**Hand-over after the visit: strain wave gear reducer for a robot arm joint**

The customer builds light handling arms and rents them out. It pays for every repair, so a joint that fails in the field costs it twice. It needs 5,000 reducers a year and aims to pay no more than €300 each.

**Duty**
- Reduction of 100 to 1, within 2%; the controller is set to the exact figure.
- 66 N m rated, 279 N m momentary in a crash stop.
- The reducer alone carries the next link: 232 N m of tilting moment.
- Input up to 5,500 r/min, typically 2,000.
- 15,000 hours at rated torque and typical speed.
- Backlash below 30 arcsec.
- The motor gives 1.2 N m continuously.

**Fit**
- The fixed link has a 110 mm register and twelve M4 bolts on a 102 mm circle. Its face may have pockets 6 mm deep between the bolts.
- The moving link has an 85 mm register and sixteen M4 bolts on a 77 mm circle. All bolts are class 12.9.
- The motor shaft is 18 mm with a 6 × 6 mm parallel key. It has its own bearings, is fixed lengthwise and runs true to the register within 0.02 mm.
- No more than 45 mm long over everything, and no wider than the 110 mm register.
- No more than 1.5 kg.
- Cables pass outside.

**Surroundings**
- Indoors, −20 to 80 °C. The links close both ends, but grease must not escape between the fixed and moving sides.

**Repair**
- The unit must come off the arm in one piece, then come fully apart on the bench and go together again.
- The workshop's puller takes four M4 threads on a 33 mm circle, 45° off the keyway.

The motor has a brake. Processes and suppliers are open.

---

## What the joint asks of the gear

The teeth will lie on a circle of about 62 mm. A crash stop puts 279 N m / 0.031 m = 9.0 kN on them, and rated torque puts 2.1 kN.

The thin gear bends twice per input turn. Over its life that is 15,000 h × 60 × 2,000 × 2 = 3.6 billion bends, so its stress must stay under the endurance limit.

The bolt circles are given, so I check them first. An M4 of class 12.9 clamps with about 6.6 kN. At a friction of 0.15 the fixed side holds 12 × 6.6 × 0.15 × 51 mm = 606 N m, and the moving side holds 610 N m. The arm's bolts can carry the torque, and the unit's own screws only keep it together off the arm.

## Reaching a 102 mm bolt circle in 45 mm of length

| Choice | Taken | Alternative | Why it loses |
|---|---|---|---|
| Thin gear | Hat, with its rim turned outward | Cup, bolted through its floor | Its floor lies inside the 102 mm bolts, so it needs an adapter flange and a second bolted joint |
| | | Flat ring between two toothed rings | The second mesh adds its own backlash |
| Support of the link | One row of crossed rollers | Two thin ball bearings, 85 × 110 × 13 | They take 26 mm of length and leave no metal for the 102 mm bolts |
| Getting rollers in | One-piece rings, pinned plug | Split outer ring | Its preload would depend on how the arm's bolts are tightened |
| Input | Cam keyed to the shaft | Cam on a sliding coupling | The shaft already runs true; the coupling adds pieces, cost and play |
| Toothed ring | Cast iron bar, broached | Forged steel, shaped | A shaper needs many strokes for each of the 202 gaps, too slow for the €300 aim; a broach cuts them all in one pull |

The bearing rings serve as the housing, which saves mass and length. The body is 34 mm long, and the rim screws stand 4.5 mm proud in the permitted pockets.

## Bending 0.4 mm of steel billions of times

The flexspline is a tube of 60 mm bore with a 0.4 mm wall. It flares into a 0.45 mm diaphragm and ends in a 3.3 mm rim.

- **Shear in the tube at 279 N m:** 2T / (π d² t) = 558,000 / (π × 60.4² × 0.4) = 122 MPa.
- **Bending from the oval:** the wall under the tooth roots is 0.525 mm, and the stress is 3 E w t / (2 r²) = 3 × 206,000 × 0.31 × 0.525 / (2 × 30.3²) = 55 MPa. It rises with thickness, so a thicker wall is not simply safer.
- **Under crash load:** I estimate about 335 MPa of hoop bending before the notch of the roots, still to be tested.

The diaphragm has 1 mm of room to the inner ring.

## Teeth that meet a cone

The flexspline has 200 teeth and the circular spline 202. With the flexspline held, 202 / 2 gives 101 to 1; with the circular spline held it is 100 to 1.

The cam lifts the teeth by 0.31 mm over the balls. They engage 0.42 mm deep on the long axis and pass with 0.20 mm to spare on the short one.

The tube opens like a cone from its diaphragm, so the lift is about 0.36 mm at the mouth and 0.22 mm at the rear of the teeth. Straight teeth would bear only at the mouth. The flexspline's flanks therefore thin by 0.28° toward the mouth, 0.054 mm over 11 mm, which takes up most of the difference. The circular spline stays straight and can be broached.

Holding both gears tight enough for the backlash would be dear. Instead both are measured over pins and paired with one of nine grades of cam, 0.005 mm of lift apart. Half a step on 24.6° flanks leaves 2 × 0.0025 × tan 24.6° / 31 mm, about 15 arcsec.

## Driving the oval

With an assumed efficiency of 70%, rated output needs 66 / (101 × 0.7) = 0.93 N m from the motor, against 1.2 available.

The middle grade of cam measures 43.69 by 42.37 mm. It carries a bought flexible bearing with 23 balls of 5.5 mm. I specify close raceways, R2.8 and 0.45 mm deep, for life, and 0.045 to 0.055 mm of radial clearance, most of which the press on the cam takes up.

## Carrying the link on 44 rollers

A full set of 6 mm rollers runs on an 85 mm circle, leaning each way in turn. Under 232 N m the worst roller carries about 232,000 / (11 × 0.707 × 42.5) = 0.70 kN. On 4.6 mm of contact that is 0.418 √(702 × 206,000 / (4.58 × 3)) = 1,360 MPa, against about 4,000 that hardened bearing steel stands at rest.

The raceways are ground for 0.003 mm of preload, and graded rollers take up what is left. The plug is pinned in before its ring's raceway is ground, so the track has no step. Its pin hole runs through, so a punch drives the pin out for repair.

## Pieces and how they are made

| Piece | Material | Process |
|---|---|---|
| Outer and inner ring | 100Cr6 | Forged, turned, drilled and tapped soft; running surfaces hardened and ground |
| Loading plug | 100Cr6 | Turned, inner end hardened, shank ground; raceway finished in its ring |
| Flexspline | 42CrMo4 | Forged and tempered thick, bore ground, turned thin and hobbed on a mandrel, peened |
| Circular spline | Ductile iron | Turned from cast hollow bar, broached, ground |
| Cam | 42CrMo4 | Turned; oval and bore finished in one holding; keyway broached |
| Rollers, pin, flexible bearing, seal, O-rings, screws | Steel, rubber; polyamide cage | Bought |

The flexspline is tempered while thick because a quench would warp the thin wall. The circular spline's front recess is wider than its tooth gaps, so the broach runs clear.

## Keeping grease in

An 85 × 94 × 5 lip seal runs on the inner ring, which turns at only 54 r/min. O-rings seal the rim and the circular spline's spigot. The links close the ends with O-rings of their own. There are no cables in the unit.

## Assembly and repair

1. Put the inner ring in the outer ring, feed the rollers, pin the plug and press in the seal.
2. Fit the flexspline from the rear with four M3 screws.
3. Press the bearing on the chosen cam, gauge it and push it in from the front.
4. Slide on the circular spline. Tighten its four M4 screws crosswise while the cam turns, so that the mesh centres itself.

Repair reverses this. The plug stays with its ring.

## Check against the brief

- **Reduction:** met; 101 to 1 as mounted, 1% off.
- **66 and 279 N m:** to be tested. The bolts hold, and so does the tube: 122 MPa of shear against about 375 for 42CrMo4 that yields at 650. Fatigue at the tooth roots is unproven; their stress, notch included, must be worked out against the endurance limit before release.
- **Tilting, 232 N m:** met. It adds about 0.76 kN to a bolt clamped with 6.6 kN. Rated at about 22 kN by ISO 281, the rollers last (22 / 5.5)^(10/3) = 100 million turns, against 18 million in 15,000 hours.
- **5,500 r/min:** to be tested in grease.
- **15,000 hours:** not met as drawn, still to be tested, and the main weak spot. The flexible bearing's basic life is estimated at 8,400 hours with the middle cam, short of the target. Only an estimate that allows for lubrication exceeds it. Before release the bearing must get at least ∛(15,000 / 8,400) = 1.21 times its load rating, and a cam to suit it. The highest grade of cam loads it harder, so the final rating must be worked out with that one. The model doesn't have this change yet: it still shows the bearing of 8,400 hours and its cam.
- **Backlash:** to be tested; about 15 arcsec expected from the cam grades. The cam's ±0.01 mm on the long diameter would add 30, so cams must be sorted by their gauged size.
- **Motor torque:** to be tested; 0.93 N m rests on the assumed efficiency.
- **Length and width:** met; 38.5 mm over the screw heads, and 110 mm.
- **Mass:** met; 1.27 kg.
- **Registers, bolts, shaft and puller:** met; 110 and 85 mm h7, twelve and sixteen 4.5 mm holes on 102 and 77 mm, an 18 H7 bore with a 6 mm keyway, and four M4 on 33 mm.
- **−20 to 80 °C:** to be tested. At rated torque and 2,000 r/min about 59 W of heat must leave through the links; how warm the grease then gets has to be worked out.
- **Grease between the two sides:** to be tested; the seal and O-rings are in place, but the loading plug is sealed by its close fit alone, and must be set in sealing compound.
- **Repair:** not met as drawn, still to be tested. It comes off in one piece and the roller bearing can be opened, but the flexible bearing offers a puller at most 1 mm of edge outside the cam's shoulder, which still needs notches for the claws.
- **€300:** not costed; quotes for 5,000 a year must settle it. The broached iron ring, graded cams and plain keyed cam serve it.

Accepted trade-offs: the motor shaft must centre the cam and hold it lengthwise, the gear can be driven backwards and needs the motor's brake, and cams must be stocked in nine grades. The brief doesn't say what holds the cam on the shaft, so the customer has yet to be asked.

design.py (build123d, millimetres) builds the pieces and their assembly, and ends with product, the parts list, where each made piece names the folder of its shop programs. Its other words: bodies: what moves as one, the first standing still; joins: how the copies of a body hold; joints: a tree, each at 0 in the pose drawn; couples: gears, screws, belts and cables; order: each copy with the way it comes from, and how far; show: about six seconds of the product at work; teeth: the notes of a comb; stands: false if it is held, hung or bolted down; mounted: what a wall, door or bench holds; hosted: borne by the machine named in part_of; part_of: the larger machine; yearly: how many are made in a year; spec: the ratings, loads, sizes and flows of such a product; turn: leaves its place by turning; tolerances: datums, sizes and fits that matter, by piece.

FILE: design.py
"""Size 25 hat-type strain wave reducer, 100 to 1, with a keyed one-piece cam and a crossed roller output bearing.

Each piece is built about its own z axis, with +z toward the front, where the cam lies open.
"""
import math

from build123d import *


EDGE = 0.3  # broken edges and lead-ins of pilots
LEAD_IN = 0.5  # chamfers at the ends that go in first
LIP_LEAD, RING_LEAD, LEAD_ANGLE = 0.8, 0.4, 30  # lead-ins for the seal's lip, and for its case or an O-ring
MOUTH, DEBURR = 0.2, 0.1  # countersinks of tapped or reamed holes, and of bolt holes
DRILL_POINT = 140
PITCH = {3: 0.5, 4: 0.7}  # metric coarse threads
CLEARANCE = {3: 3.4, 4: 4.5}

# Gearing. The cam lifts the flexspline by LIFT at both ends of its long axis and draws it in as far at the short one:
# over the balls the teeth engage 0.42 deep at the one, and pass each other with 0.2 to spare at the other.
# The tube opens like a cone from its diaphragm, so it lifts more at the mouth and less at the rear. A lead correction takes this out:
# the teeth thin toward the mouth, and so come to lie on the circular spline's straight flanks along their whole face.
RATIO = 100  # with the circular spline held
FLEX_TEETH = 2 * RATIO
SPLINE_TEETH = FLEX_TEETH + 2
MODULE, PRESSURE_ANGLE, SHIFT = 0.3, 20, 3
LEAD_CORRECTION = 0.28  # degrees on each flank, from the rear end of the teeth
LIFT = 0.31  # about one module
ENGAGED = 1.4 * MODULE
FLANK_PRELOAD = 0.002  # off each side of a gap, so that no backlash is left when the balls give
TIP_RELIEF = [(0, 0.07), (0.06, 0.03), (0.12, 0.01), (0.22, 0)]  # (from the circular spline's tips, off each flank): loaded teeth enter clear
TIP_TAPER, TIP_TAPER_L = 0.15, 6  # the flexspline's tips fall toward the rear, where the short axis draws them in less
FLEX_ROOT_D = MODULE * (FLEX_TEETH + 2 * SHIFT - 2.5)
FLEX_TIP_D, ROOT_R = 62.2, 0.12
SPLINE_TIP_D = FLEX_TIP_D + 2 * (LIFT - ENGAGED)
SPLINE_ROOT_D, SPLINE_ROOT_W = 63, 0.12  # the gaps' floors clear the tips at the mouth

# Mounting faces: the size 25 hat-unit pattern, for M4 bolts on both sides
BOLT = 4
BODY_D = 110  # h7
BODY_PCD, BODY_HOLES = 102, 12
SPLINE_D = 85  # h7
SPLINE_PCD, SPLINE_HOLES = 77, 16

# Flexspline: a thin tube that flares into a diaphragm and ends in a thick rim
RIM_T = 3.3
RIM_D = BODY_D - 0.2  # the host's bore passes over it, on to the outer ring
RIM_BORE = 85
PILOT_D, PILOT_H = 89, 1.5  # H5/js5, a push fit that centres the rim in the outer ring
DIAPHRAGM_T = 0.45
FLEX_BORE = 60
FLEX_WALL = 0.4
FLEX_TOOTH_L, FLEX_RAMP_L = 11, 2
FLARE_R, RIM_BLEND_R = 2, 1
DIAPHRAGM_Z = RIM_T + PILOT_H  # its front face
RIM_SCREW, RIM_SCREW_AT = 3, 15
RIM_SCREW_L, RIM_SCREWS = 10, 4
RIM_THREAD_L = 7

# Output bearing: crossed rollers between one-piece rings
OUTER_W = 20.5
INNER_W = 19.7
ROLLER_PCD, ROLLERS = 85, 44  # a full set
ROLLER_D, ROLLER_L = 6, 5.8
ROLLER_PRELOAD = 0.003  # across a roller: each pair of rings is gauged, and gets the grade of roller that gives it
RING_GAP = 1  # between the rings' shoulders
OUTER_BORE = ROLLER_PCD + RING_GAP
INNER_D = ROLLER_PCD - RING_GAP
INNER_BORE = 66
LAND_D, LAND_L = 85, 9  # the oil seal runs on it, hardened and ground
VEE = (ROLLER_D - ROLLER_PRELOAD) / math.sqrt(2)  # from the rollers' centre to the point of each 90 degree raceway
RELIEF_W, RELIEF_DEPTH = 1, 0.2  # run-out for the wheel at that point
PILOT_DEPTH = PILOT_H + 0.3  # the rim seats on the ring's face, not on the pilot's end
STEP_D, STEP_DEPTH = 68, 6  # H5/js5, a push fit that centres the circular spline
INNER_THREAD_L = 8

# Loading plug. It is seated and pinned before the raceway is ground, so that the track runs on across it without a step, and it stays with its ring.
PLUG_D, PLUG_AT = 9, 165
PLUG_PLAY = 0.005  # on the diameter, off the plug
PLUG_SEAT, PLUG_END = 53.4, 54.6  # from the axis: its head stops on the one and ends at the other, just under the ring's skin
PLUG_HEAD_D, PLUG_SEAT_D = 11, 11.5
PULLER, PULLER_L = 3, 2.5  # thread in the head, by which the plug is handled and drawn
NOTCH_W, NOTCH_DEPTH = 2, 0.8  # in the head's rim, toward the rear: the handling tool's dog clocks the plug by it
PIN_D, PIN_L, PIN_R = 3, 16, 50.5  # ISO 8734
PIN_FIT = [-0.006, 0]  # of its hole, finished through ring and plug as one, so that the m6 pin is always tight
PIN_HOLE_L, PIN_DRILL = PIN_L + 0.5, 2.8  # the drill goes on through the ring, so that a punch can drive the pin out

# Seals. They keep about 15 g of lithium grease in. The host closes both ends, with an O-ring of its own inside each circle of bolts.
SEAL_D, SEAL_SUNK = 94, 1
SEAL_W, SEAT_R = 5, 0.6
SEAL_CASE, SEAL_LIP, SEAL_SPRING = 1.2, 1.4, 1.2  # thickness of case and lip, and the garter spring's coil
CORD, GROOVE_W, GROOVE_DEPTH = 1, 1.5, 0.8  # both O-rings are squeezed 20%
RIM_ORING_D = 92
SPIGOT_ORING_D = 66

# Circular spline
SPLINE_T = 8.5
RECESS_D, RECESS_DEPTH = 63.2, 0.8  # the teeth end this far below the face, level with the flexspline's
SPIGOT_L, SPIGOT_GROOVE_Z = 4, -2.2
SPLINE_SCREW, SPLINE_SCREW_L, SPLINE_SCREWS = 4, 10, 4
SPLINE_SCREW_PCD, SPLINE_SCREW_AT = 75.5, -180 / SPLINE_HOLES  # midway between two holes
COUNTERBORE_D, COUNTERBORE_DEPTH = 7.5, 4.4  # the heads stay under the host's flange

# Cam: its long axis runs through the keyway
CAM_AT = 90
CAM_D = 43  # mean of the long and the short diameter
CAM_W = 5.6
CAM_PRESS = 0.03  # on the mean diameter, the same in all grades
CAM_LIFT = LIFT + 0.02  # the flexible bearing's clearance, its balls and its seat in the flexspline take up what is over
CAM_LONG, CAM_SHORT = CAM_D + CAM_PRESS + 2 * CAM_LIFT, CAM_D + CAM_PRESS - 2 * CAM_LIFT
CAM_GRADES, GRADE_STEP = 9, 0.005  # of lift, about CAM_LIFT: each measured pair of splines gets the one that closes its backlash
CAM_SUNK = 1.8  # below the circular spline's face
SHOULDER_D, SHOULDER_T = 45.5, 1.5
HUB_D, CAM_L, HUB_BLEND_R = 27, 18, 0.8
SHAFT_D = 18  # H7, for the motor's shaft
KEY_W, KEY_DEPTH = 6, 2.8  # JS9, for the DIN 6885 parallel key 6 x 6 of that shaft
CAM_PCD, CAM_HOLES, CAM_THREAD = 33, 4, 4

# Flexible ball bearing, ordered to these sizes. Its inner ring is drawn oval, as it sits on the cam. The wave travels through
# the balls, the outer ring and the flexspline, so these are drawn at rest, round, with the oval LIFT into the balls
BALL_D, BALLS, FIRST_BALL_AT = 5.5, 23, 6
BALL_PCD = (CAM_D + FLEX_BORE) / 2
BALL_PLAY, BALL_PLAY_BAND = 0.05, 0.005  # radial clearance as sold, off the inner raceway: the press on the cam closes most of it
RACE_DEPTH, RACE_R = 0.45, 2.8  # the raceways hug the balls, for the bearing's life, and are deep enough for that wide contact
FLEX_RING_W = 9
FLEX_RING_FRONT = 3  # ahead of the balls' centres
CAGE_T, CAGE_BACK, CAGE_FRONT, POCKET_D = 3.4, 4.1, 0.9, 5.6

# Levels, from the rear face
RACE_Z = 11.5
INNER_Z = DIAPHRAGM_Z + 1  # the diaphragm flexes in this gap
SPLINE_Z = INNER_Z + INNER_W
BODY_L = SPLINE_Z + SPLINE_T
FLEX_L = BODY_L - RECESS_DEPTH
TEETH_Z = FLEX_L - FLEX_TOOTH_L
CAM_Z = BODY_L - CAM_SUNK - CAM_W
BALL_Z = CAM_Z + CAM_W / 2
SEAL_Z = RIM_T + OUTER_W - SEAL_SUNK - SEAL_W
OUTER_RACE_Z, INNER_RACE_Z = RACE_Z - RIM_T, RACE_Z - INNER_Z

# ISO 4762 heads (across, high, key), and the captive washers under the rim screws (across, thick)
HEAD = {3: (5.5, 3, 2.5), 4: (7, 4, 3)}
RIM_WASHERS = [(7, 0.5), (5.6, 1)]
WASHERS_T = sum(thick for _, thick in RIM_WASHERS)


def polar(radius, degrees):
    return radius * math.cos(math.radians(degrees)), radius * math.sin(math.radians(degrees))


def corners(sketch, *points):
    """The corners of a section that lie at these points."""
    return [sketch.vertices().sort_by_distance((*point, 0))[0] for point in points]


def seal_lead(radius, z, size):
    """Both corners of a seal's lead-in at the front end of a round face, the one on the end face first. size: + in a bore, - outside."""
    return [(radius + size, z), (radius, z - abs(size) / math.tan(math.radians(LEAD_ANGLE)))]


def raceway(side, z):
    """A 90 degree groove with its relief, as (radius, z) from the rear shoulder to the front one. side: 1 outer ring, -1 inner ring."""
    half = [(RING_GAP / 2, VEE - RING_GAP / 2), (VEE - RELIEF_W / 2, RELIEF_W / 2), (VEE + RELIEF_DEPTH, RELIEF_W / 2)]
    return [(ROLLER_PCD / 2 + side * out, z + way * along) for way in (-1, 1) for out, along in half[::-way]]


def drill_depth(size, thread_l):
    return thread_l + 2 * PITCH[size]


def blind_hole(size, depth, drill_d, drilled):
    """The room of a tapped or reamed hole, down from z = 0, with its countersink and the drill's point."""
    point = drill_d / 2 / math.tan(math.radians(DRILL_POINT / 2))
    with BuildPart() as hole:
        with BuildSketch(Plane.XZ):
            Polygon((0, 0), (0, -drilled - point), (drill_d / 2, -drilled), (drill_d / 2, -depth), (size / 2, -depth),
                    (size / 2, -MOUTH), (size / 2 + MOUTH, 0), align=None)
        revolve(axis=Axis.Z)
    return hole.part


def tapped_hole(size, thread_l):
    return blind_hole(size, thread_l, size - PITCH[size], drill_depth(size, thread_l))


def half_tooth(d, z):
    """Half the thickness of a flexspline tooth on the circle d, at the level z."""
    angle = math.radians(PRESSURE_ANGLE)
    roll = math.acos(MODULE * FLEX_TEETH * math.cos(angle) / d)
    hobbed = d / 2 * ((math.pi / 2 + 2 * SHIFT * math.tan(angle)) / FLEX_TEETH + (math.tan(angle) - angle) - (math.tan(roll) - roll))
    return hobbed - (z - TEETH_Z) * math.tan(math.radians(LEAD_CORRECTION))


def gap_section(z):
    """The involute gap between two flexspline teeth at the level z, about +x."""
    def flank(d, side):
        return polar(d / 2, side * (180 / FLEX_TEETH - math.degrees(2 * half_tooth(d, z) / d)))

    levels = (FLEX_ROOT_D, (FLEX_ROOT_D + FLEX_TIP_D) / 2, FLEX_TIP_D + MODULE / 2)
    with BuildSketch(Plane.XY.offset(z)) as gap:
        with BuildLine():
            left = ThreePointArc(*[flank(d, 1) for d in levels])
            right = ThreePointArc(*[flank(d, -1) for d in levels])
            Line(left @ 0, right @ 0)
            Line(left @ 1, right @ 1)
        make_face()
        fillet(gap.vertices().sort_by(Axis.X)[:2], ROOT_R)
    return gap.sketch


def flexspline_gap():
    """What the hob takes from between two teeth: it widens toward the mouth."""
    with BuildPart() as gap:
        loft([gap_section(z) for z in (TEETH_Z - FLEX_RAMP_L, FLEX_L + EDGE)], ruled=True)
    return gap.part


def spline_teeth_outline():
    """The circular spline's toothed hole: each gap fits a flexspline tooth as it is lifted over the balls. A gap lies on +x and on -x."""
    levels = [*[(SPLINE_TIP_D + 2 * depth, relief) for depth, relief in TIP_RELIEF], (FLEX_TIP_D + 2 * LIFT, 0)]
    halves = [*[(d, half_tooth(d - 2 * LIFT, BALL_Z) - FLANK_PRELOAD + relief) for d, relief in levels], (SPLINE_ROOT_D, SPLINE_ROOT_W / 2)]
    flank = [(d / 2, math.degrees(2 * half / d)) for d, half in halves]
    return [polar(radius, k * 360 / SPLINE_TEETH + side * angle) for k in range(SPLINE_TEETH) for side in (-1, 1) for radius, angle in flank[::-side]]


def make_flexspline():
    """Drawn round, as it is made: in the reducer the wave generator springs its mouth oval by LIFT."""
    bore, tube, tip = FLEX_BORE / 2, FLEX_BORE / 2 + FLEX_WALL, FLEX_TIP_D / 2
    pilot, back = PILOT_D / 2, DIAPHRAGM_Z - DIAPHRAGM_T
    with BuildPart() as flexspline:
        with BuildSketch(Plane.XZ) as section:
            Polygon((RIM_BORE / 2, 0), (RIM_D / 2, 0), (RIM_D / 2, RIM_T), (pilot, RIM_T), (pilot, DIAPHRAGM_Z),
                    (tube, DIAPHRAGM_Z), (tube, TEETH_Z - FLEX_RAMP_L), (tip - TIP_TAPER, TEETH_Z), (tip, TEETH_Z + TIP_TAPER_L),
                    (tip, FLEX_L), (bore, FLEX_L), (bore, back), (RIM_BORE / 2, back), align=None)
            fillet(corners(section, (tube, DIAPHRAGM_Z)), FLARE_R)
            fillet(corners(section, (bore, back)), FLARE_R + FLEX_WALL)
            fillet(corners(section, (RIM_BORE / 2, back)), RIM_BLEND_R)
            chamfer(corners(section, (RIM_BORE / 2, 0), (RIM_D / 2, 0), (RIM_D / 2, RIM_T), (pilot, DIAPHRAGM_Z), (bore, FLEX_L)), EDGE)
            chamfer(corners(section, (tip, FLEX_L)), LEAD_IN)
        revolve(axis=Axis.Z)
        with PolarLocations(BODY_PCD / 2, BODY_HOLES):
            Hole(CLEARANCE[BOLT] / 2)
        with PolarLocations(BODY_PCD / 2, RIM_SCREWS, start_angle=RIM_SCREW_AT):
            Hole(CLEARANCE[RIM_SCREW] / 2)
        with PolarLocations(0, FLEX_TEETH, start_angle=180 / FLEX_TEETH):
            add(flexspline_gap(), mode=Mode.SUBTRACT)
    return flexspline.part


def make_circular_spline():
    """z = 0 is the face that seats on the inner ring."""
    bore, spigot, teeth_end = SPLINE_TIP_D / 2, STEP_D / 2, SPLINE_T - RECESS_DEPTH
    with BuildPart() as spline:
        with BuildSketch(Plane.XZ) as section:
            Polygon((bore, -SPIGOT_L), (spigot, -SPIGOT_L), (spigot, 0), (SPLINE_D / 2, 0), (SPLINE_D / 2, SPLINE_T),
                    (RECESS_D / 2, SPLINE_T), (RECESS_D / 2, teeth_end), (bore, teeth_end), align=None)
            chamfer(corners(section, (spigot, -SPIGOT_L), (SPLINE_D / 2, 0), (SPLINE_D / 2, SPLINE_T), (bore, teeth_end)), EDGE)
            chamfer(corners(section, (bore, -SPIGOT_L)), LEAD_IN)
            with Locations((STEP_D / 2, SPIGOT_GROOVE_Z)):
                Rectangle(2 * GROOVE_DEPTH, GROOVE_W, mode=Mode.SUBTRACT)
        revolve(axis=Axis.Z)
        with Locations((0, 0, SPLINE_T)):
            with PolarLocations(SPLINE_PCD / 2, SPLINE_HOLES):
                CounterSinkHole(CLEARANCE[BOLT] / 2, CLEARANCE[BOLT] / 2 + DEBURR, counter_sink_angle=90)
            with PolarLocations(SPLINE_SCREW_PCD / 2, SPLINE_SCREWS, start_angle=SPLINE_SCREW_AT):
                CounterBoreHole(CLEARANCE[SPLINE_SCREW] / 2, COUNTERBORE_D / 2, COUNTERBORE_DEPTH)
        with BuildSketch(Plane.XY.offset(-SPIGOT_L)):
            Polygon(*spline_teeth_outline(), align=None)
        extrude(amount=SPIGOT_L + SPLINE_T, mode=Mode.SUBTRACT)
    return spline.part


def make_outer_ring():
    """z = 0 is the face under the flexspline's rim; the loading hole lies on +x."""
    bore, seal_floor = OUTER_BORE / 2, OUTER_W - SEAL_SUNK - SEAL_W
    with BuildPart() as ring:
        with BuildSketch(Plane.XZ) as section:
            Polygon((PILOT_D / 2, 0), (BODY_D / 2, 0), (BODY_D / 2, OUTER_W), *seal_lead(SEAL_D / 2, OUTER_W, RING_LEAD),
                    (SEAL_D / 2, seal_floor), (bore, seal_floor), *reversed(raceway(1, OUTER_RACE_Z)), (bore, PILOT_DEPTH), (PILOT_D / 2, PILOT_DEPTH), align=None)
            chamfer(corners(section, (PILOT_D / 2, 0), (BODY_D / 2, 0), (BODY_D / 2, OUTER_W), (bore, seal_floor), (bore, PILOT_DEPTH)), EDGE)
            fillet(corners(section, (SEAL_D / 2, seal_floor)), SEAT_R)
            with Locations((RIM_ORING_D / 2, 0)):
                Rectangle(GROOVE_W, GROOVE_DEPTH, align=Align.MIN, mode=Mode.SUBTRACT)
        revolve(axis=Axis.Z)
        with Locations((0, 0, OUTER_W)):
            with PolarLocations(BODY_PCD / 2, BODY_HOLES, start_angle=-PLUG_AT):
                CounterSinkHole(CLEARANCE[BOLT] / 2, CLEARANCE[BOLT] / 2 + DEBURR, counter_sink_angle=90)
        with PolarLocations(BODY_PCD / 2, RIM_SCREWS, start_angle=RIM_SCREW_AT - PLUG_AT):
            add(tapped_hole(RIM_SCREW, RIM_THREAD_L), rotation=(180, 0, 0), mode=Mode.SUBTRACT)
        with Locations(Location((BODY_D / 2, 0, OUTER_RACE_Z), (0, 90, 0))):
            CounterBoreHole(PLUG_D / 2, PLUG_SEAT_D / 2, BODY_D / 2 - PLUG_SEAT, depth=(BODY_D - INNER_D) / 2)
        with Locations(Location((PLUG_SEAT, 0, OUTER_RACE_Z), (0, 90, 0))):
            CounterSinkHole(PLUG_D / 2, PLUG_D / 2 + EDGE, depth=LEAD_IN, counter_sink_angle=90)
        with Locations(Location((PIN_R, 0, 0), (180, 0, 0))):
            CounterSinkHole(PIN_D / 2, PIN_D / 2 + MOUTH, depth=PIN_HOLE_L, counter_sink_angle=90)
            Hole(PIN_DRILL / 2)
    return ring.part


def make_inner_ring():
    """z = 0 is the face toward the diaphragm. The oil seal runs on the land ahead of the raceway."""
    bore, outside, land, step_floor = INNER_BORE / 2, INNER_D / 2, LAND_D / 2, INNER_W - STEP_DEPTH
    with BuildPart() as ring:
        with BuildSketch(Plane.XZ) as section:
            Polygon((bore, 0), (outside, 0), *raceway(-1, INNER_RACE_Z), (outside, INNER_W - LAND_L - land + outside), (land, INNER_W - LAND_L),
                    *reversed(seal_lead(land, INNER_W, -LIP_LEAD)),
                    *seal_lead(STEP_D / 2, INNER_W, RING_LEAD), (STEP_D / 2, step_floor), (bore, step_floor), align=None)
            chamfer(corners(section, (bore, 0), (outside, 0)), LEAD_IN)
        revolve(axis=Axis.Z)
        with Locations((0, 0, INNER_W)):
            with PolarLocations(SPLINE_PCD / 2, SPLINE_HOLES):
                add(tapped_hole(BOLT, INNER_THREAD_L), mode=Mode.SUBTRACT)
            with PolarLocations(SPLINE_SCREW_PCD / 2, SPLINE_SCREWS, start_angle=SPLINE_SCREW_AT):
                add(tapped_hole(SPLINE_SCREW, INNER_THREAD_L), mode=Mode.SUBTRACT)
    return ring.part


def make_loading_plug():
    """Lies along +x, about the centre of the rollers' circle: its inner end carries on the outer raceway."""
    inner_end, shank, head = OUTER_BORE / 2, (PLUG_D - PLUG_PLAY) / 2, PLUG_HEAD_D / 2
    with BuildPart() as plug:
        with BuildSketch() as section:
            Polygon((inner_end, 0), (PLUG_END, 0), (PLUG_END, head), (PLUG_SEAT, head), (PLUG_SEAT, shank), (inner_end, shank), align=None)
            chamfer(corners(section, (inner_end, shank), (PLUG_END, head)), EDGE)
        revolve(axis=Axis.X)
        with BuildSketch(Plane.XZ):
            Polygon((0, -VEE), (ROLLER_PCD / 2, -VEE), *raceway(1, 0)[1:-1], (ROLLER_PCD / 2, VEE), (0, VEE), align=None)
        revolve(axis=Axis.Z, mode=Mode.SUBTRACT)
        with Locations((PLUG_END, 0, 0)):
            add(tapped_hole(PULLER, PULLER_L), rotation=(0, 90, 0), mode=Mode.SUBTRACT)
        with Locations(Location((PIN_R, 0, -shank), (180, 0, 0))):
            CounterSinkHole(PIN_D / 2, PIN_D / 2 + LEAD_IN, counter_sink_angle=90)
        with Locations((PLUG_END, 0, -head)):
            Box(2 * (PLUG_END - PIN_R), NOTCH_W, 2 * NOTCH_DEPTH, mode=Mode.SUBTRACT)
    return plug.part


def make_cam():
    """z = 0 is the shoulder that the flexible bearing is pressed against; keyway and long axis lie on x."""
    hub_end = CAM_W - CAM_L
    with BuildPart() as cam:
        with BuildSketch():
            Ellipse(CAM_LONG / 2, CAM_SHORT / 2)
        extrude(amount=CAM_W)
        chamfer(cam.edges().sort_by(Axis.Z)[-1], EDGE)
        with BuildSketch(Plane.XZ) as section:
            Polygon((0, hub_end), (HUB_D / 2, hub_end), (HUB_D / 2, -SHOULDER_T), (SHOULDER_D / 2, -SHOULDER_T), (SHOULDER_D / 2, 0), (0, 0), align=None)
            fillet(corners(section, (HUB_D / 2, -SHOULDER_T)), HUB_BLEND_R)
            chamfer(corners(section, (HUB_D / 2, hub_end), (SHOULDER_D / 2, -SHOULDER_T)), EDGE)
        revolve(axis=Axis.Z)
        Hole(SHAFT_D / 2)
        chamfer([edge for edge in cam.edges().filter_by(GeomType.CIRCLE) if math.isclose(edge.radius, SHAFT_D / 2)], EDGE)
        with BuildSketch():
            Rectangle(SHAFT_D / 2 + KEY_DEPTH, KEY_W, align=(Align.MIN, Align.CENTER))
        extrude(amount=CAM_L, both=True, mode=Mode.SUBTRACT)
        with Locations((0, 0, CAM_W)):
            with PolarLocations(CAM_PCD / 2, CAM_HOLES, start_angle=180 / CAM_HOLES):
                CounterSinkHole(CAM_THREAD / 2, CAM_THREAD / 2 + MOUTH, counter_sink_angle=90)
    return cam.part


def make_flexible_bearing_inner_ring():
    """z = 0 is the plane of the balls, as for the other parts of this bearing."""
    race = (BALL_PCD - BALL_D - BALL_PLAY) / 2
    with BuildPart() as ring:
        with BuildSketch(Plane.XY.offset(-CAM_W / 2)):
            Ellipse(race + RACE_DEPTH + CAM_LIFT, race + RACE_DEPTH - CAM_LIFT)
            Ellipse(CAM_D / 2 + CAM_LIFT, CAM_D / 2 - CAM_LIFT, mode=Mode.SUBTRACT)
        extrude(amount=CAM_W)
        chamfer(ring.edges().filter_by(GeomType.ELLIPSE), EDGE)
        with BuildLine() as path:
            EllipticalCenterArc((0, 0), race + RACE_R + CAM_LIFT, race + RACE_R - CAM_LIFT, 0, arc_size=360)
        with BuildSketch(Plane(path.line @ 0, x_dir=(0, 0, 1), z_dir=path.line % 0)):
            Circle(RACE_R)
        sweep(path=path.line, mode=Mode.SUBTRACT)
    return ring.part


def make_flexible_bearing_outer_ring():
    race = (BALL_PCD + BALL_D) / 2
    with BuildPart() as ring:
        with BuildSketch(Plane.XZ) as section:
            with Locations((FLEX_BORE / 2, FLEX_RING_FRONT)):
                Rectangle(FLEX_BORE / 2 - race + RACE_DEPTH, FLEX_RING_W, align=Align.MAX)
            chamfer(section.vertices(), EDGE)
            with Locations((race - RACE_R, 0)):
                Circle(RACE_R, mode=Mode.SUBTRACT)
        revolve(axis=Axis.Z)
    return ring.part


def make_flexible_bearing_ball():
    with BuildPart() as ball:
        Sphere(BALL_D / 2)
    return ball.part


def make_flexible_bearing_cage():
    """A round crown, snapped on from the rear; the balls ride in and out along its radial pockets."""
    with BuildPart() as cage:
        with BuildSketch(Plane.XY.offset(-CAGE_BACK)):
            Circle((BALL_PCD + CAGE_T) / 2)
            Circle((BALL_PCD - CAGE_T) / 2, mode=Mode.SUBTRACT)
        extrude(amount=CAGE_BACK + CAGE_FRONT)
        with PolarLocations(BALL_PCD / 2, BALLS, start_angle=FIRST_BALL_AT):
            Cylinder(POCKET_D / 2, BALL_D, rotation=(0, 90, 0), mode=Mode.SUBTRACT)
    return cage.part


def make_roller():
    with BuildPart() as roller:
        Cylinder(ROLLER_D / 2, ROLLER_L)
        chamfer(roller.edges().filter_by(GeomType.CIRCLE), EDGE)
    return roller.part


def make_plug_pin():
    with BuildPart() as pin:
        Cylinder(PIN_D / 2, PIN_L, align=(Align.CENTER, Align.CENTER, Align.MIN))
        chamfer(pin.edges().filter_by(GeomType.CIRCLE), EDGE)
    return pin.part


def make_oil_seal():
    """The open side, with the sprung lip, lies on z = 0 toward the rollers; the lip is drawn as it sits on the inner ring."""
    shaft, seat, web = LAND_D / 2, SEAL_D / 2, SEAL_W - SEAL_CASE
    with BuildPart() as seal:
        with BuildSketch(Plane.XZ) as section:
            Polygon((seat - SEAL_CASE, 0), (seat, 0), (seat, SEAL_W), (shaft + EDGE, SEAL_W), (shaft + SEAL_LIP / 2, web), (shaft, SEAL_LIP),
                    (shaft + SEAL_LIP / 2, SEAL_LIP / 2), (shaft + SEAL_LIP, SEAL_LIP / 2), (shaft + SEAL_LIP, web), (seat - SEAL_CASE, web), align=None)
            chamfer(corners(section, (seat, 0)), SEAT_R)
            chamfer(corners(section, (seat, SEAL_W)), EDGE)
            with Locations((shaft + SEAL_LIP, SEAL_LIP + EDGE)):
                Circle(SEAL_SPRING / 2)
        revolve(axis=Axis.Z)
    return seal.part


def o_ring(bore):
    with BuildPart() as ring:
        Torus((bore + CORD) / 2, CORD / 2)
    return ring.part


def make_rim_o_ring():
    return o_ring(RIM_ORING_D)


def make_spigot_o_ring():
    return o_ring(SPIGOT_ORING_D)


def cap_screw(size, length, washers=()):
    """z = 0 is the face that bears on the work; captive washers lie between it and the head."""
    head_d, head_h, key = HEAD[size]
    up, z = (Align.CENTER, Align.CENTER, Align.MIN), 0
    with BuildPart() as screw:
        for across, thick in washers:
            with Locations((0, 0, z)):
                Cylinder(across / 2, thick, align=up)
            z += thick
        with Locations((0, 0, z)):
            Cylinder(head_d / 2, head_h, align=up)
        with Locations((0, 0, z - length)):
            Cylinder(size / 2, length, align=up)
        rims = screw.edges().filter_by(GeomType.CIRCLE).sort_by(Axis.Z)
        chamfer([rims[0], rims[-1]], size / 10)
        with BuildSketch(Plane.XY.offset(z + head_h)):
            RegularPolygon(key / 2, 6, major_radius=False)
        extrude(amount=-0.55 * head_h, mode=Mode.SUBTRACT)
    return screw.part


def make_spline_screw():
    return cap_screw(SPLINE_SCREW, SPLINE_SCREW_L)


def make_rim_screw():
    return cap_screw(RIM_SCREW, RIM_SCREW_L, RIM_WASHERS)


# The reducer stands on edge with its front toward -x.
CENTRE, FRONT, REAR = [0, 0, BODY_D / 2], [-1, 0, 0], [1, 0, 0]
UNIT = Plane(origin=CENTRE, x_dir=(0, -1, 0), z_dir=FRONT).location


def at(z, angle=0, radius=0):
    """A place in the reducer: z from the rear face, turned by angle as seen from the front, and radius out from the axis."""
    return UNIT * Location((*polar(radius, angle), z), (0, 0, angle))


# Rollers go in through the loading hole, the farthest first, and lean each way in turn.
ROLLER_PLACES = sorted(range(1 - ROLLERS // 2, 1 + ROLLERS // 2), key=abs, reverse=True)
BALL_ANGLES = [FIRST_BALL_AT + k * 360 / BALLS for k in range(BALLS)]
SPLINE_SCREW_ANGLES = [SPLINE_SCREW_AT + k * 360 / SPLINE_SCREWS for k in range(SPLINE_SCREWS)]
RIM_SCREW_ANGLES = [RIM_SCREW_AT + k * 360 / RIM_SCREWS for k in range(RIM_SCREWS)]


if __name__ == "__main__":
    roller, ball, spline_screw, rim_screw = make_roller(), make_flexible_bearing_ball(), make_spline_screw(), make_rim_screw()
    assembly = Compound(children=[
        at(RIM_T, PLUG_AT) * make_outer_ring(),  # Outer ring-1
        at(INNER_Z) * make_inner_ring(),  # Inner ring-1
        *[at(RACE_Z, PLUG_AT + k * 360 / ROLLERS, ROLLER_PCD / 2) * Rot(Y=45 if k % 2 else -45) * roller for k in ROLLER_PLACES],  # Roller
        at(RACE_Z, PLUG_AT) * make_loading_plug(),  # Loading plug-1
        at(RIM_T + MOUTH, PLUG_AT, PIN_R) * make_plug_pin(),  # Plug pin-1
        at(SEAL_Z) * make_oil_seal(),  # Oil seal-1
        at(SPLINE_Z, CAM_AT) * make_circular_spline(),  # Circular spline-1
        at(SPLINE_Z + SPIGOT_GROOVE_Z) * make_spigot_o_ring(),  # Spigot O-ring-1
        *[at(BODY_L - COUNTERBORE_DEPTH, angle, SPLINE_SCREW_PCD / 2) * spline_screw for angle in SPLINE_SCREW_ANGLES],  # Spline screw, thread lock
        at(RIM_T + GROOVE_DEPTH / 2) * make_rim_o_ring(),  # Rim O-ring-1
        at(0) * make_flexspline(),  # Flexspline-1
        *[at(0, angle, BODY_PCD / 2) * Rot(X=180) * rim_screw for angle in RIM_SCREW_ANGLES],  # Rim screw
        at(CAM_Z, CAM_AT) * make_cam(),  # Cam-1
        at(BALL_Z, CAM_AT) * make_flexible_bearing_inner_ring(),  # Flexible bearing inner ring-1
        at(BALL_Z) * make_flexible_bearing_outer_ring(),  # Flexible bearing outer ring-1
        at(BALL_Z) * make_flexible_bearing_cage(),  # Flexible bearing cage-1
        *[at(BALL_Z, angle, BALL_PCD / 2) * ball for angle in BALL_ANGLES],  # Flexible bearing ball
    ])


def copies(name, count):
    return [f"{name}-{k + 1}" for k in range(count)]


# Turns for each turn of the cam, with the outer ring held. Balls and rollers roll round at just under half of their inner ring's speed.
OUTPUT_RATIO = (SPLINE_TEETH - FLEX_TEETH) / SPLINE_TEETH
BALLS_RATIO = (1 - BALL_D / BALL_PCD) / 2
ROLLERS_RATIO = OUTPUT_RATIO * (1 - VEE / ROLLER_PCD) / 2
RATED_NM, MOMENTARY_NM, TILTING_NM = 66, 279, 232
EFFICIENCY = 0.7  # at the rated torque


def show(turns, seconds):
    return {"move": {"input": 360 * turns, "balls": 360 * turns * BALLS_RATIO, "rollers": 360 * turns * ROLLERS_RATIO}, "seconds": seconds}


FLEXIBLE_BEARING = (f"flexible ball bearing {CAM_D} x {FLEX_BORE} x {FLEX_RING_W} for wave generators, {BALLS} balls, raceways R{RACE_R} and {RACE_DEPTH} deep, "
                    f"radial clearance {BALL_PLAY - BALL_PLAY_BAND:.3f} to {BALL_PLAY + BALL_PLAY_BAND:.3f} before fitting")
BEARING_PARTS = ["Flexible bearing inner ring-1", "Flexible bearing outer ring-1", "Flexible bearing cage-1", *copies("Flexible bearing ball", BALLS)]
SPLINE_SCREW_COPIES = copies("Spline screw, thread lock", SPLINE_SCREWS)
PLUG_WAY = list(at(0, PLUG_AT).x_axis.direction)
RUN_OUT = 0.008  # of the faces that carry the mesh
RACEWAY = {"diameter over balls": [-0.007, 0.007], "run-out": RUN_OUT, "roundness": 0.003, "flank degrees": [-0.02, 0.02], "ra": 0.2}  # within the rollers' grades
TEETH = {"size over pins": [-0.01, 0.01], "run-out": RUN_OUT, "pitch": 0.004, "lead": 0.003, "ra": 0.8}  # within the cam's grades
OVAL = {"long and short diameter": [-0.01, 0.01], "profile": 0.01, "run-out": 0.01, "ra": 0.8}  # of its grade: the press stays between 0.02 and 0.04

product = {
    "name": "Strain wave reducer, size 25 hat unit, 100 to 1",
    "yearly": 5000,
    "part_of": "robot joint",
    "stands": False,
    "mounted": ["Outer ring-1", "Flexspline-1"],
    "pieces": {
        "Outer ring": {"folder": "outer_ring", "material": "bearing steel 100Cr6", "finish": "ground steel"},
        "Inner ring": {"folder": "inner_ring", "material": "bearing steel 100Cr6", "finish": "ground steel"},
        "Loading plug": {"folder": "loading_plug", "material": "bearing steel 100Cr6", "finish": "ground steel"},
        "Flexspline": {"folder": "flexspline", "material": "alloy steel 42CrMo4", "finish": "bright steel"},
        "Circular spline": {"folder": "circular_spline", "material": "ductile iron", "finish": "bright steel"},  # grade 700-2
        "Cam": {"folder": "cam", "material": "alloy steel 42CrMo4", "finish": "bright steel"},
        "Roller": {"bought": f"cylindrical bearing roller {ROLLER_D} x {ROLLER_L}, in grades of 0.001 from -0.006 to +0.006", "material": "bearing steel", "finish": "ground steel"},
        "Plug pin": {"bought": f"hardened dowel pin {PIN_D} m6 x {PIN_L}, steel, ISO 8734", "material": "hardened steel, 60 HRC", "finish": "ground steel"},
        "Oil seal": {"bought": f"rotary shaft seal {LAND_D} x {SEAL_D} x {SEAL_W}, type A, nbr", "material": "rubber NBR", "finish": "black rubber", "grams": 9},
        "Rim O-ring": {"bought": f"ORING {RIM_ORING_D}x{CORD}", "material": "rubber NBR"},
        "Spigot O-ring": {"bought": f"ORING {SPIGOT_ORING_D}x{CORD}", "material": "rubber NBR"},
        "Spline screw, thread lock": {"bought": f"ISO4762 M{SPLINE_SCREW}x{SPLINE_SCREW_L}", "finish": "blackened steel"},
        "Rim screw": {"bought": f"socket cap screw M{RIM_SCREW} x {RIM_SCREW_L}, 12.9, zinc flake, with captive spring washer and plain washer", "material": "steel", "finish": "zinc steel",
                      "threads": [{"male": True, "d": RIM_SCREW, "pitch": PITCH[RIM_SCREW], "from": [0, 0, 0], "to": [0, 0, WASHERS_T - RIM_SCREW_L]}]},
        "Flexible bearing inner ring": {"bought": FLEXIBLE_BEARING, "material": "bearing steel", "finish": "ground steel"},
        "Flexible bearing outer ring": {"bought": FLEXIBLE_BEARING, "material": "bearing steel", "finish": "ground steel"},
        "Flexible bearing ball": {"bought": FLEXIBLE_BEARING, "material": "bearing steel", "finish": "chrome"},
        "Flexible bearing cage": {"bought": FLEXIBLE_BEARING, "material": "PA6-GF30", "finish": "black plastic"},
    },
    # The flexspline and the bearing ring in it bend with each turn, and each ball and roller also spins on its own axis
    "bodies": {
        "frame": ["Outer ring-1", "Flexspline-1", "Flexible bearing outer ring-1"],
        "output": ["Inner ring-1", "Circular spline-1", "Spigot O-ring-1", *SPLINE_SCREW_COPIES],
        "wave generator": ["Cam-1", "Flexible bearing inner ring-1"],
        "balls": ["Flexible bearing cage-1", *copies("Flexible bearing ball", BALLS)],
        "rollers": copies("Roller", ROLLERS),
    },
    "joins": [
        ["Plug pin-1", "Outer ring-1", "press"],
        ["Plug pin-1", "Loading plug-1", "press"],
        ["Oil seal-1", "Outer ring-1", "press"],
        ["Flexible bearing inner ring-1", "Cam-1", "press"],
    ],
    # The motor, its brake, encoders and cables are the host's; its shaft centres the cam and holds it along the axis.
    "joints": [
        {"name": "input", "type": "hinge", "on": "frame", "moves": "wave generator", "at": list(at(BALL_Z).position), "axis": FRONT, "hosted": True},
        {"name": "output", "type": "hinge", "on": "frame", "moves": "output", "at": list(at(RACE_Z).position), "axis": FRONT},
        {"name": "balls", "type": "hinge", "on": "frame", "moves": "balls", "at": list(at(BALL_Z).position), "axis": FRONT},
        {"name": "rollers", "type": "hinge", "on": "frame", "moves": "rollers", "at": list(at(RACE_Z).position), "axis": FRONT},
    ],
    # Torque runs from the key through cam, balls and bearing ring to the flexspline, whose teeth push the circular spline on.
    # The host's bolts clamp each spline to its bearing ring and carry the load; the unit's own screws only keep it together.
    "couples": [
        {"follows": "output", "drive": "input", "ratio": OUTPUT_RATIO, "between": ["Circular spline-1", "Cam-1"]},
    ],
    "order": [
        {"put": ["Outer ring-1"]},
        {"put": ["Inner ring-1"], "from": FRONT, "travel": 30},
        *[{"put": [name], "turn": {"at": CENTRE, "axis": FRONT, "angle": -k * 360 / ROLLERS}, "from": PLUG_WAY, "travel": 20}
          for name, k in zip(copies("Roller", ROLLERS), ROLLER_PLACES)],
        {"put": ["Loading plug-1"], "from": PLUG_WAY, "travel": 20},
        {"put": ["Plug pin-1"], "from": REAR, "travel": 25},
        {"put": ["Oil seal-1"], "from": FRONT, "travel": 15},
        {"put": ["Rim O-ring-1"], "from": REAR, "travel": 10},
        {"put": ["Flexspline-1"], "from": REAR, "travel": 40},
        {"put": copies("Rim screw", RIM_SCREWS), "from": REAR, "travel": 15},
        # Both splines are measured over pins, and the cam is taken from the grade that suits them, gauged over its bearing on the long axis.
        {"group": "wave generator", "steps": [{"put": ["Cam-1"]}, {"put": BEARING_PARTS, "from": FRONT, "travel": 15}]},
        {"put": ["@wave generator"], "from": FRONT, "travel": 30},
        # The flexspline is now oval: the circular spline slides on to its teeth at the long axis, and clears them at the short one.
        {"group": "spline", "steps": [{"put": ["Circular spline-1"]}, {"put": ["Spigot O-ring-1"], "from": REAR, "travel": 10}]},
        {"put": ["@spline"], "from": FRONT, "travel": 15},
        # Tightened crosswise while the cam turns, so that the mesh centres itself. Backlash and running torque are then measured.
        {"put": SPLINE_SCREW_COPIES, "from": FRONT, "travel": 20},
    ],
    "show": [show(10, 4), show(5, 2)],
    "spec": {
        "size": [BODY_L + WASHERS_T + HEAD[RIM_SCREW][1], BODY_D, BODY_D],
        "grams": 1270,
        "rpm": 5500,
        "celsius": [-20, 80],
        "mates": [["Outer ring-1", f"PCD {BODY_PCD}"], ["Flexspline-1", f"PCD {BODY_PCD}"], ["Circular spline-1", f"PCD {SPLINE_PCD}"]],
        # The unit has no motor: rated is what the host's motor must give for the rated output
        "work": [{"drive": "input", "by": "motor", "out": "output", "travel": 360 * OUTPUT_RATIO, "newtons": 1000 * RATED_NM,
                  "rated": 1000 * RATED_NM * OUTPUT_RATIO / EFFICIENCY}],
        "loads": [
            {"joint": "output", "newton_metres": MOMENTARY_NM},
            *[{"on": "Circular spline-1", "newtons": 1000 * TILTING_NM / SPLINE_PCD, "way": way, "at": list(at(BODY_L, angle, SPLINE_PCD / 2).position)}
              for way, angle in ((FRONT, 90), (REAR, -90))],
        ],
    },
    # Raceways, teeth and oval are gauged from their piece's datums. The outer ring's pin hole and raceway are finished and gauged with its plug in.
    "tolerances": {
        "Outer ring": {"general": "ISO 2768-fH", "datums": [[0, BODY_D / 2 - 1, 0], [0, BODY_D / 2, OUTER_W / 2]], "features": [
            {"at": [0, BODY_D / 2, OUTER_W / 2], "size": "h7", "ra": 0.8},
            {"at": [0, PILOT_D / 2, PILOT_DEPTH / 2], "size": "H5", "position": RUN_OUT},
            {"at": [0, SEAL_D / 2, OUTER_W - SEAL_W], "size": "H8", "ra": 0.8},
            {"at": [0, (RIM_ORING_D + GROOVE_W) / 2, GROOVE_DEPTH], "place": 0.02},
            {"at": [PIN_R, PLUG_D / 2, OUTER_RACE_Z], "size": "H5"},
            *[{"at": [PIN_R, 0, z], "d": PIN_D, "size": PIN_FIT} for z in (PIN_D / 2, PIN_L - PIN_D / 2)],
            {"at": [0, BODY_D / 2 - 1, OUTER_W], "place": 0.01}], "raceway": RACEWAY},
        "Inner ring": {"general": "ISO 2768-fH", "datums": [[0, LAND_D / 2 - 1, INNER_W], [0, STEP_D / 2, INNER_W - STEP_DEPTH / 2]], "features": [
            {"at": [0, STEP_D / 2, INNER_W - STEP_DEPTH / 2], "size": "H5"},
            {"at": [0, LAND_D / 2, INNER_W - LAND_L / 2], "size": "h8", "position": 0.02, "ra": 0.4}], "raceway": RACEWAY},
        "Circular spline": {"general": "ISO 2768-fH", "datums": [[0, SPLINE_D / 2 - 1, 0], [0, STEP_D / 2, -GROOVE_W / 2]], "features": [
            *[{"at": [0, STEP_D / 2, SPIGOT_GROOVE_Z + way * (GROOVE_W / 2 + EDGE)], "size": "js5"} for way in (-1, 1)],
            {"at": [0, STEP_D / 2 - GROOVE_DEPTH, SPIGOT_GROOVE_Z], "size": [0, 0.04]},
            {"at": [0, SPLINE_TIP_D / 2, SPLINE_T / 2], "size": [0, 0.03], "position": 0.01},
            {"at": [0, SPLINE_D / 2, SPLINE_T / 2], "size": "h7", "position": 0.01, "ra": 0.8},
            {"at": [0, SPLINE_D / 2 - 1, SPLINE_T], "place": 0.01}], "teeth": TEETH},
        "Flexspline": {"general": "ISO 2768-fH", "datums": [[0, RIM_D / 2 - 1, RIM_T], [0, PILOT_D / 2, RIM_T + PILOT_H / 2]], "features": [
            {"at": [0, PILOT_D / 2, RIM_T + PILOT_H / 2], "size": "js5"},
            {"at": [0, RIM_D / 2, RIM_T / 2], "size": "h9", "position": 0.05},
            {"at": [0, FLEX_BORE / 2, BALL_Z], "size": "H5", "position": RUN_OUT, "ra": 0.4},
            {"at": [0, FLEX_BORE / 2 + FLEX_WALL, TEETH_Z / 2], "size": [0, 0.02], "position": 0.01, "ra": 0.4},
            {"at": [0, FLEX_TIP_D / 2, BALL_Z], "size": [-0.02, 0], "position": 0.01},
            *[{"at": [0, (FLEX_BORE + RIM_BORE) / 4, z], "place": 0.01, "ra": 0.8} for z in (DIAPHRAGM_Z, DIAPHRAGM_Z - DIAPHRAGM_T)],
            {"at": [0, RIM_D / 2 - 1, 0], "place": 0.01}], "teeth": TEETH},
        "Loading plug": {"general": "ISO 2768-fH", "datums": [[PLUG_SEAT, (PLUG_D + PLUG_HEAD_D) / 4, 0], [PIN_R, PLUG_D / 2, 0]], "features": [
            {"at": [PIN_R, PLUG_D / 2, 0], "size": "h5"},
            {"at": [PIN_R, 0, PLUG_D / 3], "d": PIN_D, "size": PIN_FIT}]},
        "Cam": {"general": "ISO 2768-fH", "datums": [[0, HUB_D / 2, CAM_W], [0, SHAFT_D / 2, CAM_W / 2]], "features": [
            {"at": [0, SHAFT_D / 2, CAM_W / 2], "size": "H7", "ra": 0.8},
            *[{"at": [(SHAFT_D + KEY_DEPTH) / 2, side * KEY_W / 2, CAM_W / 2], "place": 0.0075} for side in (-1, 1)]],  # the keyway's JS9, half on each wall
            "oval": OVAL},
    },
}
